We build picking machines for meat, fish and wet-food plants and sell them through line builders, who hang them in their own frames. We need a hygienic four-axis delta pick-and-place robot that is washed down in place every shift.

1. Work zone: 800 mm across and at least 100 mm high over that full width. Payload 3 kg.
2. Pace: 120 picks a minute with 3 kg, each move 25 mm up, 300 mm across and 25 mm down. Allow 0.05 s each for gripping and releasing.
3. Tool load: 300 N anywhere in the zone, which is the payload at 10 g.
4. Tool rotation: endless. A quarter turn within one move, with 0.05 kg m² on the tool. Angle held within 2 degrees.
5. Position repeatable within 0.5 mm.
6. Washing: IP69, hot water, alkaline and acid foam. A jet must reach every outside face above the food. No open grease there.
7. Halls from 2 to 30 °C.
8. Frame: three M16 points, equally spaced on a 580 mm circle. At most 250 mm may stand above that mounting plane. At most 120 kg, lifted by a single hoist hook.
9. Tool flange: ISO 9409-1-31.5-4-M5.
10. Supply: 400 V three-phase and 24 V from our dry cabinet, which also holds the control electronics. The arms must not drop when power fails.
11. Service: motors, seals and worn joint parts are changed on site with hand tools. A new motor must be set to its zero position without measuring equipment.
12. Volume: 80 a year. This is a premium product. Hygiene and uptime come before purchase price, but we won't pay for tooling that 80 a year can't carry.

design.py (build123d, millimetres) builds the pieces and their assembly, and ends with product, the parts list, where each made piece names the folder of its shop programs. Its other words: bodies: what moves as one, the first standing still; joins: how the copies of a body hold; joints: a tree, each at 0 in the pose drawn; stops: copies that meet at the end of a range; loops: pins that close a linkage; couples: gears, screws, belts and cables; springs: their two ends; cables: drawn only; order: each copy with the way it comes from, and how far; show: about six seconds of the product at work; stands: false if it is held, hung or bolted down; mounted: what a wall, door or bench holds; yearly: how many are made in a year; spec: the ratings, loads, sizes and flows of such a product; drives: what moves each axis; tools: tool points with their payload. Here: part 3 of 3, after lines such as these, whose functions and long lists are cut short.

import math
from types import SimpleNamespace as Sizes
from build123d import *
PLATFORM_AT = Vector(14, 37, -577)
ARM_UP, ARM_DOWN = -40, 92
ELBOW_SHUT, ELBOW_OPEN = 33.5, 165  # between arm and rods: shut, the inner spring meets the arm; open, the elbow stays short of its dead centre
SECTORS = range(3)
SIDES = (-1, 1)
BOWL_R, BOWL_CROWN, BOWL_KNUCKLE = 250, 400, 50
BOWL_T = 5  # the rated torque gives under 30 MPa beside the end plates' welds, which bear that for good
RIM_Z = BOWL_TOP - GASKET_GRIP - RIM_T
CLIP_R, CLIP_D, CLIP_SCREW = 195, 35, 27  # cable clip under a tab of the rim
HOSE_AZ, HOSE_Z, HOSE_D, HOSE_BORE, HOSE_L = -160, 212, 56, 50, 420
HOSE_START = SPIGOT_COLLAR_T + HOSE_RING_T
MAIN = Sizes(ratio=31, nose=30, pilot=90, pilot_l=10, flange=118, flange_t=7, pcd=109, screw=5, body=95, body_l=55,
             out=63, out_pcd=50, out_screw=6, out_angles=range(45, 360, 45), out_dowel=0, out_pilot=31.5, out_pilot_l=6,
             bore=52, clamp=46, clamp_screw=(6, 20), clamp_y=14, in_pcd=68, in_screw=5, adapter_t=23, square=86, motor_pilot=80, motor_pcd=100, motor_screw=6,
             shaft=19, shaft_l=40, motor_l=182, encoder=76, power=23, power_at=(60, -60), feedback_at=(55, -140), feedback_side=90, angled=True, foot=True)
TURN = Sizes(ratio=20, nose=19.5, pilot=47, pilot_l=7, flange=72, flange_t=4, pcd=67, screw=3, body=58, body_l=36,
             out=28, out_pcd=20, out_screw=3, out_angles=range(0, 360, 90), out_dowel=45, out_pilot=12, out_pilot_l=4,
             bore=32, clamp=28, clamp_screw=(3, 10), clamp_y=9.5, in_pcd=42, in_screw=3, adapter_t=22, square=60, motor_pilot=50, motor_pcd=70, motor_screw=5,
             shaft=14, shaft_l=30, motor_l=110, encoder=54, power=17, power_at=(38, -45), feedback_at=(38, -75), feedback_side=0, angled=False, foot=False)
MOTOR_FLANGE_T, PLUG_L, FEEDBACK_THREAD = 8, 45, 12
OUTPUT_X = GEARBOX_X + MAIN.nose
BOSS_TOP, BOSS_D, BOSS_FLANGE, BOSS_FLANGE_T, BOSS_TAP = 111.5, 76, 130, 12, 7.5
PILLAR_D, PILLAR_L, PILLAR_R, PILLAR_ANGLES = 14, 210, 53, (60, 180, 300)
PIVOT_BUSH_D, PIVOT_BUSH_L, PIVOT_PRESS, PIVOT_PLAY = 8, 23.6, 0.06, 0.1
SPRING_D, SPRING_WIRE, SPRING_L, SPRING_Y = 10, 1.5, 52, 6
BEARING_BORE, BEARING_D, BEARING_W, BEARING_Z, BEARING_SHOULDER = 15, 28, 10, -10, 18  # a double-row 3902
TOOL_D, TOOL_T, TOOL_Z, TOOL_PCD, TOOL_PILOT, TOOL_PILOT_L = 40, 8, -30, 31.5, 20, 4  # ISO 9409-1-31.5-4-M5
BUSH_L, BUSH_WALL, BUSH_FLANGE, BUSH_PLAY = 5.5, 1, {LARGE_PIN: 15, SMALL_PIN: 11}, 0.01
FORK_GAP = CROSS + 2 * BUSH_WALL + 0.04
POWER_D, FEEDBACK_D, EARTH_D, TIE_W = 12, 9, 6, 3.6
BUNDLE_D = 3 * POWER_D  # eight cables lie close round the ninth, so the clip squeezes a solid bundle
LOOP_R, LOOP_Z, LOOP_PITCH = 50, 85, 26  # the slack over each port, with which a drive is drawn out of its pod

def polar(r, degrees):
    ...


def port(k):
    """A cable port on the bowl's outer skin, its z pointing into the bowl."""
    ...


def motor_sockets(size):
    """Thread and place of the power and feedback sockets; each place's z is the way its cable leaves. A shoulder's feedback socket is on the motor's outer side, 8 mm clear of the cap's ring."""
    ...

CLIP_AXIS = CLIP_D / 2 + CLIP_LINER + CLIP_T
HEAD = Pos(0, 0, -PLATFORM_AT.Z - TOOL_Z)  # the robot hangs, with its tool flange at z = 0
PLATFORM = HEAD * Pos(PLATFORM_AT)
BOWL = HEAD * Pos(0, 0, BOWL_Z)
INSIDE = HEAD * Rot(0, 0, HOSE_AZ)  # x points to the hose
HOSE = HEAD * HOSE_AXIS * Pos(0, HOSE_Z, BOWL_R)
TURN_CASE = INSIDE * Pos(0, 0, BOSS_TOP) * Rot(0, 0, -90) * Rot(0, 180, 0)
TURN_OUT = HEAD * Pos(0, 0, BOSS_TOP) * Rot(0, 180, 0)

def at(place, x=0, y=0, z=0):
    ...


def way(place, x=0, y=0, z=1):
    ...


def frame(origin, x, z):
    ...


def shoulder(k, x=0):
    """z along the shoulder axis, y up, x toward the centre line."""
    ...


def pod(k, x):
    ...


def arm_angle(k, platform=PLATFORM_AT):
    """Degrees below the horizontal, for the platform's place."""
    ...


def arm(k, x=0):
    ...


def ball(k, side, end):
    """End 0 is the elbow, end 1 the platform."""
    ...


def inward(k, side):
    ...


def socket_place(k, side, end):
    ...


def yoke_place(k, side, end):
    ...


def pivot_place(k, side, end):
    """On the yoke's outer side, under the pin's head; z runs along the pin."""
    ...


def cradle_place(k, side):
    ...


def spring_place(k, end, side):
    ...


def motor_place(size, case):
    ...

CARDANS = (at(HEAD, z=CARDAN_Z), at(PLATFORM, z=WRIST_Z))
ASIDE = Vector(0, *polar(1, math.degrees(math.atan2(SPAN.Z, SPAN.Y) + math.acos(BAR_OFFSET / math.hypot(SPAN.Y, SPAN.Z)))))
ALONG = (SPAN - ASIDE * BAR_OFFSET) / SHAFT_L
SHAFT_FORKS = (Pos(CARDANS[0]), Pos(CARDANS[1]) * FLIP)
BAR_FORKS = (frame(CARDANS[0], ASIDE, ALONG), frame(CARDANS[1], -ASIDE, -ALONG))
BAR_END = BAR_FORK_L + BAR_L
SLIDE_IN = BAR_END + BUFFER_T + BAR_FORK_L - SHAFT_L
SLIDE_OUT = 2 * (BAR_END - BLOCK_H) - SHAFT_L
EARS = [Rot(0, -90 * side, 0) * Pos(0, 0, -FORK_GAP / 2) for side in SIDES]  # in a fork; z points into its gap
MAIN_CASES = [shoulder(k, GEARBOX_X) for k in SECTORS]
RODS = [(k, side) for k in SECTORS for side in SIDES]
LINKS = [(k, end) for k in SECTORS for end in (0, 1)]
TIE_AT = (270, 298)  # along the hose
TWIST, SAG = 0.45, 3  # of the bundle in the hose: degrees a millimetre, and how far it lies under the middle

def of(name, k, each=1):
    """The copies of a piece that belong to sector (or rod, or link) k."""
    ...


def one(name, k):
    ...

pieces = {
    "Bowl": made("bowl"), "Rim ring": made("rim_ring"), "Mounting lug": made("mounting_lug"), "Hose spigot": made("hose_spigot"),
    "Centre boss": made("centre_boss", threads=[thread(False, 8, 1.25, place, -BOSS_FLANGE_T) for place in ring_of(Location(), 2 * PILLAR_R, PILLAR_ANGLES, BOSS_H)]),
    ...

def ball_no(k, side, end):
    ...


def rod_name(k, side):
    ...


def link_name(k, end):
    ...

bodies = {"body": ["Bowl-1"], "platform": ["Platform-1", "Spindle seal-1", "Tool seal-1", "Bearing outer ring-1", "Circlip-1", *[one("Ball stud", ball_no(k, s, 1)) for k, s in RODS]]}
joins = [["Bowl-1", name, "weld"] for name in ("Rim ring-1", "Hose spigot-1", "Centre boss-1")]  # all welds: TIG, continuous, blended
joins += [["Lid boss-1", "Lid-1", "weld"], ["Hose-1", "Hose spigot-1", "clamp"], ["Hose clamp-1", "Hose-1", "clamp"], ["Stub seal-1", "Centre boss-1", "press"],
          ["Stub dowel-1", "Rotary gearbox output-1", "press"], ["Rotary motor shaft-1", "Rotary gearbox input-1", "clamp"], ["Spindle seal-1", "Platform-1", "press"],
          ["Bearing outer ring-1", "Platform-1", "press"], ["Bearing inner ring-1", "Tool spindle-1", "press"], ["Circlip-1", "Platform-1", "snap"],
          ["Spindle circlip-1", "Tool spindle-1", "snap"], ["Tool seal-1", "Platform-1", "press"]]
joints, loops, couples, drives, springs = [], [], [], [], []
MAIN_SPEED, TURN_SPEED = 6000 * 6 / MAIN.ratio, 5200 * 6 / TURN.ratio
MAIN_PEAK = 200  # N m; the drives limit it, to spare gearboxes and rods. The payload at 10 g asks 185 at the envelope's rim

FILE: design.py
for k in SECTORS:
    name, axis = f"shoulder {k + 1}", way(shoulder(k))
    bodies[f"arm {k + 1}"] = [
        *[one(piece, k) for piece in ("Arm boss", "Arm wrap", "Inner cheek", "Outer cheek", "Crossbar", "Hub cap", "Hub cap O-ring", "Hub O-ring", "Output hub", "Hub dowel", "Main gearbox output")],
        one("Friction shim", k), one("Arm dowel", k), *of("Arm screw", k, 4), *of("Hub screw", k, 7), *[one("Ball stud", ball_no(k, s, 0)) for s in SIDES]]
    bodies[f"rotor {k + 1}"] = [one("Main motor shaft", k), one("Main gearbox input", k), one("Main clamp screw", k)]
    joins += [["Bowl-1", one(piece, k), "weld"] for piece in ("Mounting lug", "End plate", "Neck")]
    joins += [[one(a, k), one(b, k), "weld"] for a, b in (
        ("End plate", "Gearbox seat"), ("Gearbox seat", "Zero pin"), ("End plate", "Pod tube"), ("End plate", "Neck"), ("Neck", "Pod tube"), ("Pod tube", "Pod ring"), ("Cap ring", "Cap dome"),
        ("Arm boss", "Inner cheek"), ("Arm boss", "Outer cheek"), ("Arm wrap", "Inner cheek"), ("Arm wrap", "Outer cheek"),
        ("Crossbar", "Arm wrap"), ("Crossbar", "Inner cheek"), ("Crossbar", "Outer cheek"))]
    joins += [[one("Shoulder seal", k), one("Gearbox seat", k), "press"], [one("Hub dowel", k), one("Main gearbox output", k), "press"],
              [one("Main motor shaft", k), one("Main gearbox input", k), "clamp"], [one("Arm dowel", k), one("Output hub", k), "press"]]
    joins += [[cradle, one("Pod tube", k), "glue"] for cradle in of("Motor cradle", k, 2)]  # bedded in heat-conducting epoxy, on a mandrel that sits in the finished seat
    joints += [{"name": name, "type": "hinge", "on": "body", "moves": f"arm {k + 1}", "at": at(shoulder(k, OUTPUT_X)), "axis": axis,
                "range": [round(ARM_UP - arm_angle(k), 1), round(ARM_DOWN - arm_angle(k), 1)]},
               {"name": f"motor {k + 1}", "type": "hinge", "on": "body", "moves": f"rotor {k + 1}", "at": at(motor_place(MAIN, MAIN_CASES[k])), "axis": axis}]
    couples.append({"follows": f"motor {k + 1}", "drive": name, "ratio": MAIN.ratio, "between": [one("Main gearbox input", k), one("Main gearbox output", k)], "unit": True})
    drives.append({"joint": name, "by": [one("Main motor", k), one("Main motor shaft", k)], "rated": 130, "peak": MAIN_PEAK, "speed": round(MAIN_SPEED), "brake": True})

# The controller also keeps the platform in its envelope: 800 mm across from 560 to 690 mm under the shoulders, 535 to 915 mm on the centre line.
# It holds that in joint jogs too. Above it the sliding shaft has 30 mm to its buffers; its outer stop lies beyond the arms' reach.
SWING = {"tilt": [-40, 40], "lean": [-40, 40]}
for i, (k, side) in enumerate(RODS):
    rod_line = ball(k, side, 1) - ball(k, side, 0)
    opening = way(arm(k), 1, 0, 0).get_angle(rod_line - way(shoulder(k)) * rod_line.dot(way(shoulder(k))))
    bodies[rod_name(k, side)] = [one("Rod", i), *of("Rod end", i, 2), *of("Rod O-ring", i, 2), *of("Socket", i, 2), *of("Pivot bush", i, 2)]
    for end, socket, bush in zip(of("Rod end", i, 2), of("Socket", i, 2), of("Pivot bush", i, 2)):
        joins += [[end, one("Rod", i), "weld"], [socket, end, "press"], [bush, end, "press"], [bush, socket, "press"]]
    joints.append({"name": f"elbow of {rod_name(k, side)}", "type": "ball", "on": f"arm {k + 1}", "moves": rod_name(k, side), "at": ball(k, side, 0), "axis": way(shoulder(k)),
                   "range": {**SWING, "turn": [round(opening - ELBOW_OPEN), round(opening - ELBOW_SHUT)]}})
    if i == 0:
        joints.append({"name": "platform ball", "type": "ball", "on": rod_name(k, side), "moves": "platform", "at": ball(k, side, 1), "axis": way(shoulder(k)),
                       "range": {**SWING, "turn": [-50, 50]}})
    else:
        loops.append({"type": "ball", "between": [rod_name(k, side), "platform"], "at": ball(k, side, 1)})

# Each yoke rocks with its pin and the springs hook into both; as the pins stay 94 mm apart, they all move as one link
for i, (k, end) in enumerate(LINKS):
    yokes, pivots = [one("Spring yoke", ball_no(k, s, end)) for s in SIDES], [yoke_place(k, s, end) for s in SIDES]
    pins, clips = ([one(piece, ball_no(k, s, end)) for s in SIDES] for piece in ("Pivot pin", "Pivot clip"))
    bodies[link_name(k, end)] = [*yokes, *pins, *clips, *of("Spring", i, 2)]
    joins += [[clip, pin, "snap"] for clip, pin in zip(clips, pins)]
    springs += [{"copy": name, "from": [link_name(k, end), at(spring_place(k, end, s))], "to": [link_name(k, end), at(spring_place(k, end, s), z=SPRING_L)]}
                for name, s in zip(of("Spring", i, 2), SIDES)]
    joints.append({"name": f"pivot of {link_name(k, end)}", "type": "hinge", "on": rod_name(k, -1), "moves": link_name(k, end), "at": at(pivots[0]), "axis": way(pivots[0], 0, 1, 0), "range": [-40, 40]})
    loops += [{"between": [link_name(k, end), rod_name(k, 1)], "at": at(pivots[1], y=s * PIVOT_BUSH_L / 3), "axis": way(pivots[0], 0, 1, 0)} for s in SIDES]

bodies.update({
    "rotor 4": ["Rotary motor shaft-1", "Rotary gearbox input-1", "Rotary clamp screw-1"],
    "stub": ["Rotary gearbox output-1", "Stub shaft-1", "Stub dowel-1", *of("Stub screw", 0, 4), "Shaft fork-1", "Fork pin-1", *of("Large cardan bush", 0, 2)],
    "spindle": ["Tool spindle-1", "Bearing inner ring-1", "Spindle circlip-1", "Shaft fork-2", "Fork pin-2", *of("Large cardan bush", 1, 2)],
    **{name: [one(piece, i) for piece in ("Cardan block", "Large cardan pin", "Small cardan pin", "Cardan set screw")] for i, name in enumerate(("upper cross", "lower cross"))},
    **{name: [*[one(piece, i) for piece in ("Sliding bar", "Bar fork", "Bar pin", "Shaft buffer", "Bar plug", "Guide block", "Block pin")], *of("Small cardan bush", i, 2)]
       for i, name in enumerate(("upper bar", "lower bar"))}})
for i, shaft in enumerate(("Stub shaft-1", "Tool spindle-1")):
    joins += [[one("Fork pin", i), one("Shaft fork", i), "press"], [one("Fork pin", i), shaft, "press"], [one("Bar fork", i), one("Sliding bar", i), "glue"],
              [one("Bar pin", i), one("Bar fork", i), "press"], [one("Guide block", i), one("Sliding bar", i), "press"], [one("Block pin", i), one("Bar plug", i), "press"],
              [one("Bar plug", i), one("Sliding bar", i), "glue"], [one("Shaft buffer", i), one("Bar fork", i), "glue"], [one("Small cardan pin", i), one("Cardan block", i), "press"]]
    joins += [[bush, one(fork_name, i), "press"] for size, fork_name in (("Large", "Shaft fork"), ("Small", "Bar fork")) for bush in of(f"{size} cardan bush", i, 2)]
X, Z, CARDAN_RANGE = (1, 0, 0), (0, 0, 1), [-45, 45]
joints += [
    {"name": "tool turn", "type": "hinge", "on": "body", "moves": "stub", "at": at(TURN_OUT, z=TURN.nose), "axis": Z},
    {"name": "motor 4", "type": "hinge", "on": "body", "moves": "rotor 4", "at": at(motor_place(TURN, TURN_CASE)), "axis": Z},
    {"name": "upper cardan x", "type": "hinge", "on": "stub", "moves": "upper cross", "at": CARDANS[0], "axis": X, "range": CARDAN_RANGE},
    {"name": "upper cardan y", "type": "hinge", "on": "upper cross", "moves": "upper bar", "at": CARDANS[0], "axis": ASIDE, "range": CARDAN_RANGE},
    {"name": "shaft slide", "type": "slide", "on": "upper bar", "moves": "lower bar", "at": at(BAR_FORKS[1], z=BAR_END), "axis": ALONG, "range": [SLIDE_IN, SLIDE_OUT]},
    {"name": "spindle", "type": "hinge", "on": "platform", "moves": "spindle", "at": at(PLATFORM, z=BEARING_Z + BEARING_W / 2), "axis": Z},
    {"name": "lower cardan x", "type": "hinge", "on": "spindle", "moves": "lower cross", "at": CARDANS[1], "axis": X, "range": CARDAN_RANGE}]
loops += [{"between": ["lower cross", "lower bar"], "at": CARDANS[1] + ASIDE * s * (FORK_GAP + BUSH_L) / 2, "axis": ASIDE} for s in SIDES]
couples.append({"follows": "motor 4", "drive": "tool turn", "ratio": TURN.ratio, "between": ["Rotary gearbox input-1", "Rotary gearbox output-1"], "unit": True})
drives.append({"joint": "tool turn", "by": ["Rotary motor-1", "Rotary motor shaft-1"], "rated": 12, "peak": 20, "speed": round(TURN_SPEED), "brake": False})  # the drive limits the peak, to spare the cardans


# ---- Order of assembly
def put(copies, direction=None, travel=None, **more):
    step = {"put": [copies] if isinstance(copies, str) else copies, **more}
    return {**step, "from": direction, "travel": travel} if direction is not None else step


def group(name, *steps):
    return {"group": name, "steps": list(steps)}


DOWNWARD = (0, 0, -1)
# The cables are no step of their own: they are drawn through hose, spigot and grommets before the plugs go on
order = [put("Bowl-1"), put("Centre boss-1", Z, 200), put("Hose spigot-1", way(HOSE), 20), put("Rim ring-1", Z, 20)]
# Each seat is finished in its plate, before tube and neck go on. While pods and lugs are welded to the bowl, one fixture holds the pods
# by mandrels in their finished pilots, and the lugs by their faces and holes. Nothing is milled or bored on the welded body after that:
# the three axes and zero pins are measured from the lugs, and go into the controller's calibration.
for k in SECTORS:
    axis, up = way(shoulder(k)), way(pod(k, 0), 0, 1, 0)
    order += [put(one("Mounting lug", k), (*polar(1, 120 * k), 0), 30),
              group(f"tube {k + 1}", put(one("Pod tube", k)), put(one("Pod ring", k), -axis, 20)),
              group(f"plate {k + 1}", put(one("End plate", k)), put(one("Gearbox seat", k), axis, 60)),
              group(f"pod {k + 1}", put(f"@plate {k + 1}"), put(one("Zero pin", k), axis, 15), put(f"@tube {k + 1}", -axis, 50), put(one("Neck", k), up, 100)),
              put(f"@pod {k + 1}", DOWNWARD, 250)]
order += [put(name, path=[way(cradle_place(k, side), 0, 12, 0), way(shoulder(k)) * -240]) for k in SECTORS for name, side in zip(of("Motor cradle", k, 2), SIDES)]
order += [put(one("Grommet", k), way(BOWL * port(k)), 15) for k in SECTORS]
# A drive is plugged in before the pod's mouth, then slides home on its cradles and on two M5 guide rods, which come out again.
# A magnetic 4 mm bit socket on a quarter-inch extension bar of 250 mm reaches its flange screws past the motor.
for k in SECTORS:
    axis = way(shoulder(k))
    order += [group(f"drive {k + 1}", put([one("Main gearbox", k), one("Main gearbox output", k), one("Main gearbox input", k)]),
                    put(one("Hub dowel", k), axis, 15), put(one("Output hub", k), axis, 15), put(of("Hub screw", k, 7), axis, 45),
                    put(one("Arm dowel", k), axis, 15), put(one("Main adapter", k), -axis, 30), put(of("Main adapter screw", k, 4), -axis, 40),
                    put([one("Main motor", k), one("Main motor shaft", k)], -axis, 50), put(of("Main motor screw", k, 4), -axis, 190),
                    put(one("Main clamp screw", k), way(shoulder(k), 1, 0, 0), 65), put([one("Main power plug", k), one("Feedback plug", k)], axis, 15)),
              put(f"@drive {k + 1}", -axis, 310), put(of("Main gearbox screw", k, 8), -axis, 270), put(one("Shoulder seal", k), axis, 20),
              group(f"cap {k + 1}", put(one("Cap ring", k)), put(one("Cap dome", k), -axis, 15), put(one("Pod O-ring", k), axis, 25)),
              put(f"@cap {k + 1}", -axis, 50)]
order += [
    group("rotary gearbox", put(["Rotary gearbox-1", "Rotary gearbox output-1", "Rotary gearbox input-1"]), put("Stub dowel-1", DOWNWARD, 10),
          put("Stub shaft-1", DOWNWARD, 10), put(of("Stub screw", 0, 4), DOWNWARD, 45)),
    put("Earth terminal-1", Z, 200), put("Earth washer-1", Z, 200), put("Earth screw-1", Z, 200),
    put("@rotary gearbox", Z, 200), put(of("Rotary gearbox screw", 0, 8), Z, 150), put("Stub seal-1", DOWNWARD, 25),
    put("Rotary adapter-1", Z, 110), put(of("Rotary adapter screw", 0, 4), Z, 120),
    put(["Rotary motor-1", "Rotary motor shaft-1"], Z, 120), put(of("Rotary motor screw", 0, 4), Z, 130),
    put("Rotary clamp screw-1", path=[way(TURN_CASE, 60, 0, 0), (0, 0, 160)]),
    put(["Rotary power plug-1", "Feedback plug-4"], path=[way(HOSE) * 15, (0, 0, 100)]),
    put(["Cable clip-1", "Clip liner-1"], path=[way(HOSE) * -50, (0, 0, 100)]), put("Clip screw-1", Z, 25),
    put("Clip nut-1", path=[(0, 0, -10), way(HOSE) * -50, (0, 0, 100)]),
    put(of("Pillar", 0, 3), Z, 200), put("Bridge-1", Z, 30), put(of("Bridge screw", 0, 3), Z, 30), put(of("Cable tie", 0, 2), in_place="tied"),
    put("Hose ring-1", way(HOSE), 30), group("hose", put("Hose-1"), put("Hose clamp-1", -way(HOSE), 25)), put("@hose", way(HOSE), 360),
    put("Lid gasket-1", Z, 20), group("lid", put("Lid-1"), put("Lid boss-1", DOWNWARD, 30)), put("@lid", Z, 160),
    put("Sealing washer-1", Z, 10), put("Lid stud-1", Z, 70), put("Jam nut-1", Z, 25), put("Eye nut-1", Z, 15)]
for k in SECTORS:
    axis, out = way(shoulder(k)), way(arm(k), -1, 0, 0)
    order += [group(f"arm {k + 1}", put(one("Arm boss", k)), put(one("Inner cheek", k), -axis, 10), put(one("Arm wrap", k), axis, 35),
                    put(one("Outer cheek", k), axis, 15), put(one("Crossbar", k), out, 20),
                    *[put(one("Ball stud", ball_no(k, s, 0)), axis * s, 15) for s in SIDES]),
              put(one("Hub O-ring", k), axis, 15), put(one("Friction shim", k), axis, 15), put(f"@arm {k + 1}", axis, 25), put(of("Arm screw", k, 4), axis, 35),
              put(one("Hub cap O-ring", k), axis, 10), put(one("Hub cap", k), axis, 15)]
order += [
    group("platform", put("Platform-1"), *[put(one("Ball stud", ball_no(k, s, 1)), -inward(k, s), 13) for k, s in RODS],
          put(["Bearing outer ring-1", "Bearing inner ring-1"], DOWNWARD, 20), put("Circlip-1", DOWNWARD, 10),
          put("Tool seal-1", DOWNWARD, 10), put("Tool spindle-1", DOWNWARD, 45), put("Spindle circlip-1", Z, 25), put("Spindle seal-1", Z, 20))]
shaft_steps = [put("Sliding bar-1"), put("Guide block-2", ALONG, 410), put("Guide block-1", ALONG, 30), put("Sliding bar-2", ALONG, 410)]
for i, (bar_fork, shaft_fork) in enumerate(zip(BAR_FORKS, SHAFT_FORKS)):
    across = way(bar_fork, 0, 1, 0)
    shaft_steps += [put(one("Bar plug", i), way(bar_fork), 25), put(one("Block pin", i), across, 30), put(one("Shaft buffer", i), -way(bar_fork), 10)]
    for name, size, place in (("Bar fork", "Small", bar_fork), ("Shaft fork", "Large", shaft_fork)):  # the bushes are pressed in from the gap
        shaft_steps += [group(f"{name} {i + 1}", put(one(name, i)),
                              *[put(bush, path=[way(place * ear) * BUSH_L, way(place) * -20]) for bush, ear in zip(of(f"{size} cardan bush", i, 2), EARS)])]
    shaft_steps += [put(f"@Bar fork {i + 1}", -way(bar_fork), 25), put(one("Bar pin", i), across, 25),
                    put(one("Cardan block", i), -way(bar_fork), 20), put(f"@Shaft fork {i + 1}", way(shaft_fork), 20),
                    put(one("Large cardan pin", i), X, 25), put(one("Small cardan pin", i), ASIDE, 25), put(one("Cardan set screw", i), X, 12)]
order += [group("sliding shaft", *shaft_steps), put("@sliding shaft", DOWNWARD, 20), put("Fork pin-1", (0, -1, 0), 25),
          put("@platform", DOWNWARD, 25), put("Fork pin-2", (0, -1, 0), 25)]
for i, (k, side) in enumerate(RODS):
    steps = [put(one("Rod", i)), *[put(one("Rod end", ball_no(k, side, end)), -way(socket_place(k, side, end)), 10) for end in (0, 1)]]
    for end in (0, 1):
        j, socket_at, pin_at = ball_no(k, side, end), socket_place(k, side, end), pivot_place(k, side, end)
        steps += [put(one("Rod O-ring", j), in_place="opened"), put(one("Socket", j), -way(socket_at), 50), put(one("Pivot bush", j), way(socket_at, 0, 1, 0), 28),
                  put(one("Spring yoke", j), -way(socket_at), 58), put(one("Pivot pin", j), -way(pin_at), 35), put(one("Pivot clip", j), way(pin_at, -1, 0, 0), 8)]
    out = -way(socket_place(k, side, 0), 1, 0, 0)  # the rod comes in on a slant, past its neighbour on the platform
    order += [group(rod_name(k, side), *steps), put("@" + rod_name(k, side), path=[out * 4.5, out * 7 - way(shoulder(k), 6.5, 0, 0)])]
order += [put(name, way(yoke_place(k, -1, end), 0, side, 0), 15) for i, (k, end) in enumerate(LINKS) for name, side in zip(of("Spring", i, 2), SIDES)]


# ---- Cables
def point(place, spot=(0, 0, 0), direction=(0, 0, 1)):
    return ["body", at(place, *spot), way(place, *direction).normalized()]


def through_hose(slot, d):
    """From the cabinet's end of the hose to the clip; slot is the cable's angle in the bundle, or None for the middle."""
    points, r, slot = [], 0 if slot is None else (BUNDLE_D - d) / 2, slot or 0
    for z in (HOSE_START + HOSE_L, 360, *TIE_AT[::-1], 220, 165, 110):
        turn = slot + TWIST * (z - 50)
        dx, dy = polar(r * math.radians(TWIST), turn - 90)
        points.append(point(HOSE, (polar(r, turn)[0], polar(r, turn)[1] - SAG, z), (dx, dy, -1)))
    x, y = polar(r, slot)
    rise = RIM_Z - CLIP_AXIS - HOSE_Z
    return points + [point(HOSE, (x, y + up, z), (0, 0, -1)) for up, z in ((0, 45), (0, -6), (rise, CLIP_R - BOWL_R + 9), (rise, CLIP_R - BOWL_R - 9))]


def plug_end(size, case, which):
    return point(motor_place(size, case) * motor_sockets(size)[which][1], (0, 0, PLUG_L), (0, 0, -1))


def round_bowl(r, azimuth, z, turn, fall=0):
    return point(HEAD * Rot(0, 0, azimuth), (r, 0, z), (0, turn, -fall))


def to_shoulder(k, which):
    """Round the bowl, through a loop of slack, down through the port and along the pod; which is 0 for power and 1 for feedback."""
    middle, hand = at(BOWL * port(k), z=BOWL_T), (1, 1, -1)[k]
    over = frame(middle, Vector(Z).cross(middle), way(port(k)))  # x runs round the bowl, y toward its middle
    aside, lanes = (6, -6)[which], ((), (-128, -95, -60), (-200,))[k]
    points = [round_bowl(((), (104, 90), (140, 110))[k][which], azimuth, (212, 218)[which], hand) for azimuth in lanes]
    points.append(point(over, (hand * LOOP_R / 2, aside - LOOP_PITCH, LOOP_Z + which * POWER_D), (hand, 0, 0)))
    for a in range(0, 360, 90):
        x, z = polar(LOOP_R - which * POWER_D, a - 90)
        points.append(point(over, (hand * (LOOP_R + x), aside - LOOP_PITCH * (1 - a / 270), LOOP_Z + LOOP_R + z), (-hand * z, 0, x)))
    points.append(point(over, (0, aside, 0), DOWNWARD))
    if which:
        points += [point(shoulder(k), spot, heading) for spot, heading in (((-20, 68, -115), (-0.8, -0.35, -0.5)), ((-MAIN.feedback_at[0], 30, -180), (0, -0.5, -0.85)))]
    return [*points, plug_end(MAIN, MAIN_CASES[k], which)]


# Supply, all from the separate cabinet (400 V three-phase behind a 16 A breaker; 24 V DC behind a 5 A fuse), which holds the drives, the controller and the stop circuit:
#   motors 1 to 3: drives 1 to 3, 400 V, 3.2 A at the joint's rated torque; limited to 4.9 A plus what speeds up the rotor, 10 A in all; power cable 4 x 1.5 mm2 + 2 x 0.75 mm2, M23 plug
#   brakes 1 to 3: 24 V, 0.6 A each to lift and 12 V to hold, from the drives' safe brake outputs, on the pair in the power cable
#   motor 4: drive 4, 400 V, 0.8 A rated, limited to 1.3 A; the same cable, M17 plug; no brake
#   encoders and thermistors 1 to 4: 10 V, 0.15 A, the drives' feedback inputs; feedback cable 4 x 2 x 0.25 mm2, M12 plug
#   overload: each drive limits its motor's current and heat, and trips on the thermistor or on a following error
#   heat: shut in its pod, a 6 N m motor is run at 4.5 N m. The rated 130 N m rms then lose 83 W (54 in the copper, 29 in iron, gears and brake), picking 3 kg (90 N m rms) 55 W.
#   protective earth: 6 mm2 to its own screw in the centre boss; the lid is bonded by its clamped boss, the caps by their threads
#   emergency stop and guards: two channels in the cabinet; the drives brake on the path (category 1), then torque and the brakes' 24 V are cut
GREEN = "#2f8f2a plastic"
SLOTS, EARTH_SLOT = ((-70, -20), (30, 80), (170, 220), (None, 120)), 251
cables = [{"d": d, "finish": GREEN, "through": through_hose(SLOTS[k][which], d) + to_shoulder(k, which)} for k in SECTORS for which, d in enumerate((POWER_D, FEEDBACK_D))]
cables += [{"d": d, "finish": GREEN, "through": through_hose(SLOTS[3][which], d) + [plug_end(TURN, TURN_CASE, which)]} for which, d in enumerate((POWER_D, FEEDBACK_D))]
cables += [{"d": EARTH_D, "finish": "#9bc22a plastic", "through": through_hose(EARTH_SLOT, EARTH_D) + [
    point(INSIDE, (150, -5, 180), (-1, 0, -1)), point(INSIDE, (122, 0, 140), (-0.6, 0, -1)), point(INSIDE, (PILLAR_R + 26.5, 0, BOSS_TOP + 2.8), (-1, 0, 0))]}]


def move(x, y, z, turn, seconds):
    angles = {f"shoulder {k + 1}": round(arm_angle(k, Vector(x, y, z)) - arm_angle(k), 1) for k in SECTORS}
    return {"move": {**angles, "tool turn": turn}, "seconds": seconds}


product = {
    "name": "Hygienic four-axis delta robot, 800 mm, 3 kg",
    "yearly": 80,
    "pieces": pieces,
    "bodies": bodies,
    "joins": joins,
    "joints": joints,
    "loops": loops,
    "couples": couples,
    "springs": springs,
    "drives": drives,
    "stops": [{"joint": "shaft slide", "at": SLIDE_IN, "between": ["Guide block-1", "Shaft buffer-2"]},
              {"joint": "shaft slide", "at": SLIDE_OUT, "between": ["Guide block-1", "Guide block-2"]}],
    "tools": [{"on": "Tool spindle-1", "at": at(PLATFORM, z=TOOL_Z), "payload_kg": 3}],
    "cables": cables,
    "order": order,
    "show": [move(-260, -60, -660, 0, 0.7), move(-260, -60, -780, 0, 0.4), move(-260, -60, -660, 0, 0.4), move(260, 60, -660, 180, 0.9),
             move(260, 60, -780, 180, 0.4), move(260, 60, -660, 180, 0.4), move(0, 270, -700, 90, 0.7), move(0, 0, -885, 0, 0.7),
             move(0, -270, -700, -90, 0.7), move(*PLATFORM_AT, 0, 0.7)],
    "stands": False,
    "mounted": of("Mounting lug", 0, 3),
    "spec": {"grams": 94000, "volts": 400, "watts": 4400, "ip": 69, "mates": [["Tool spindle-1", "PCD 31.5"]],
             "loads": [{"on": "Tool spindle-1", "newtons": 300, "way": DOWNWARD, "at": at(PLATFORM, z=TOOL_Z)}]},  # the payload at 10 g
}
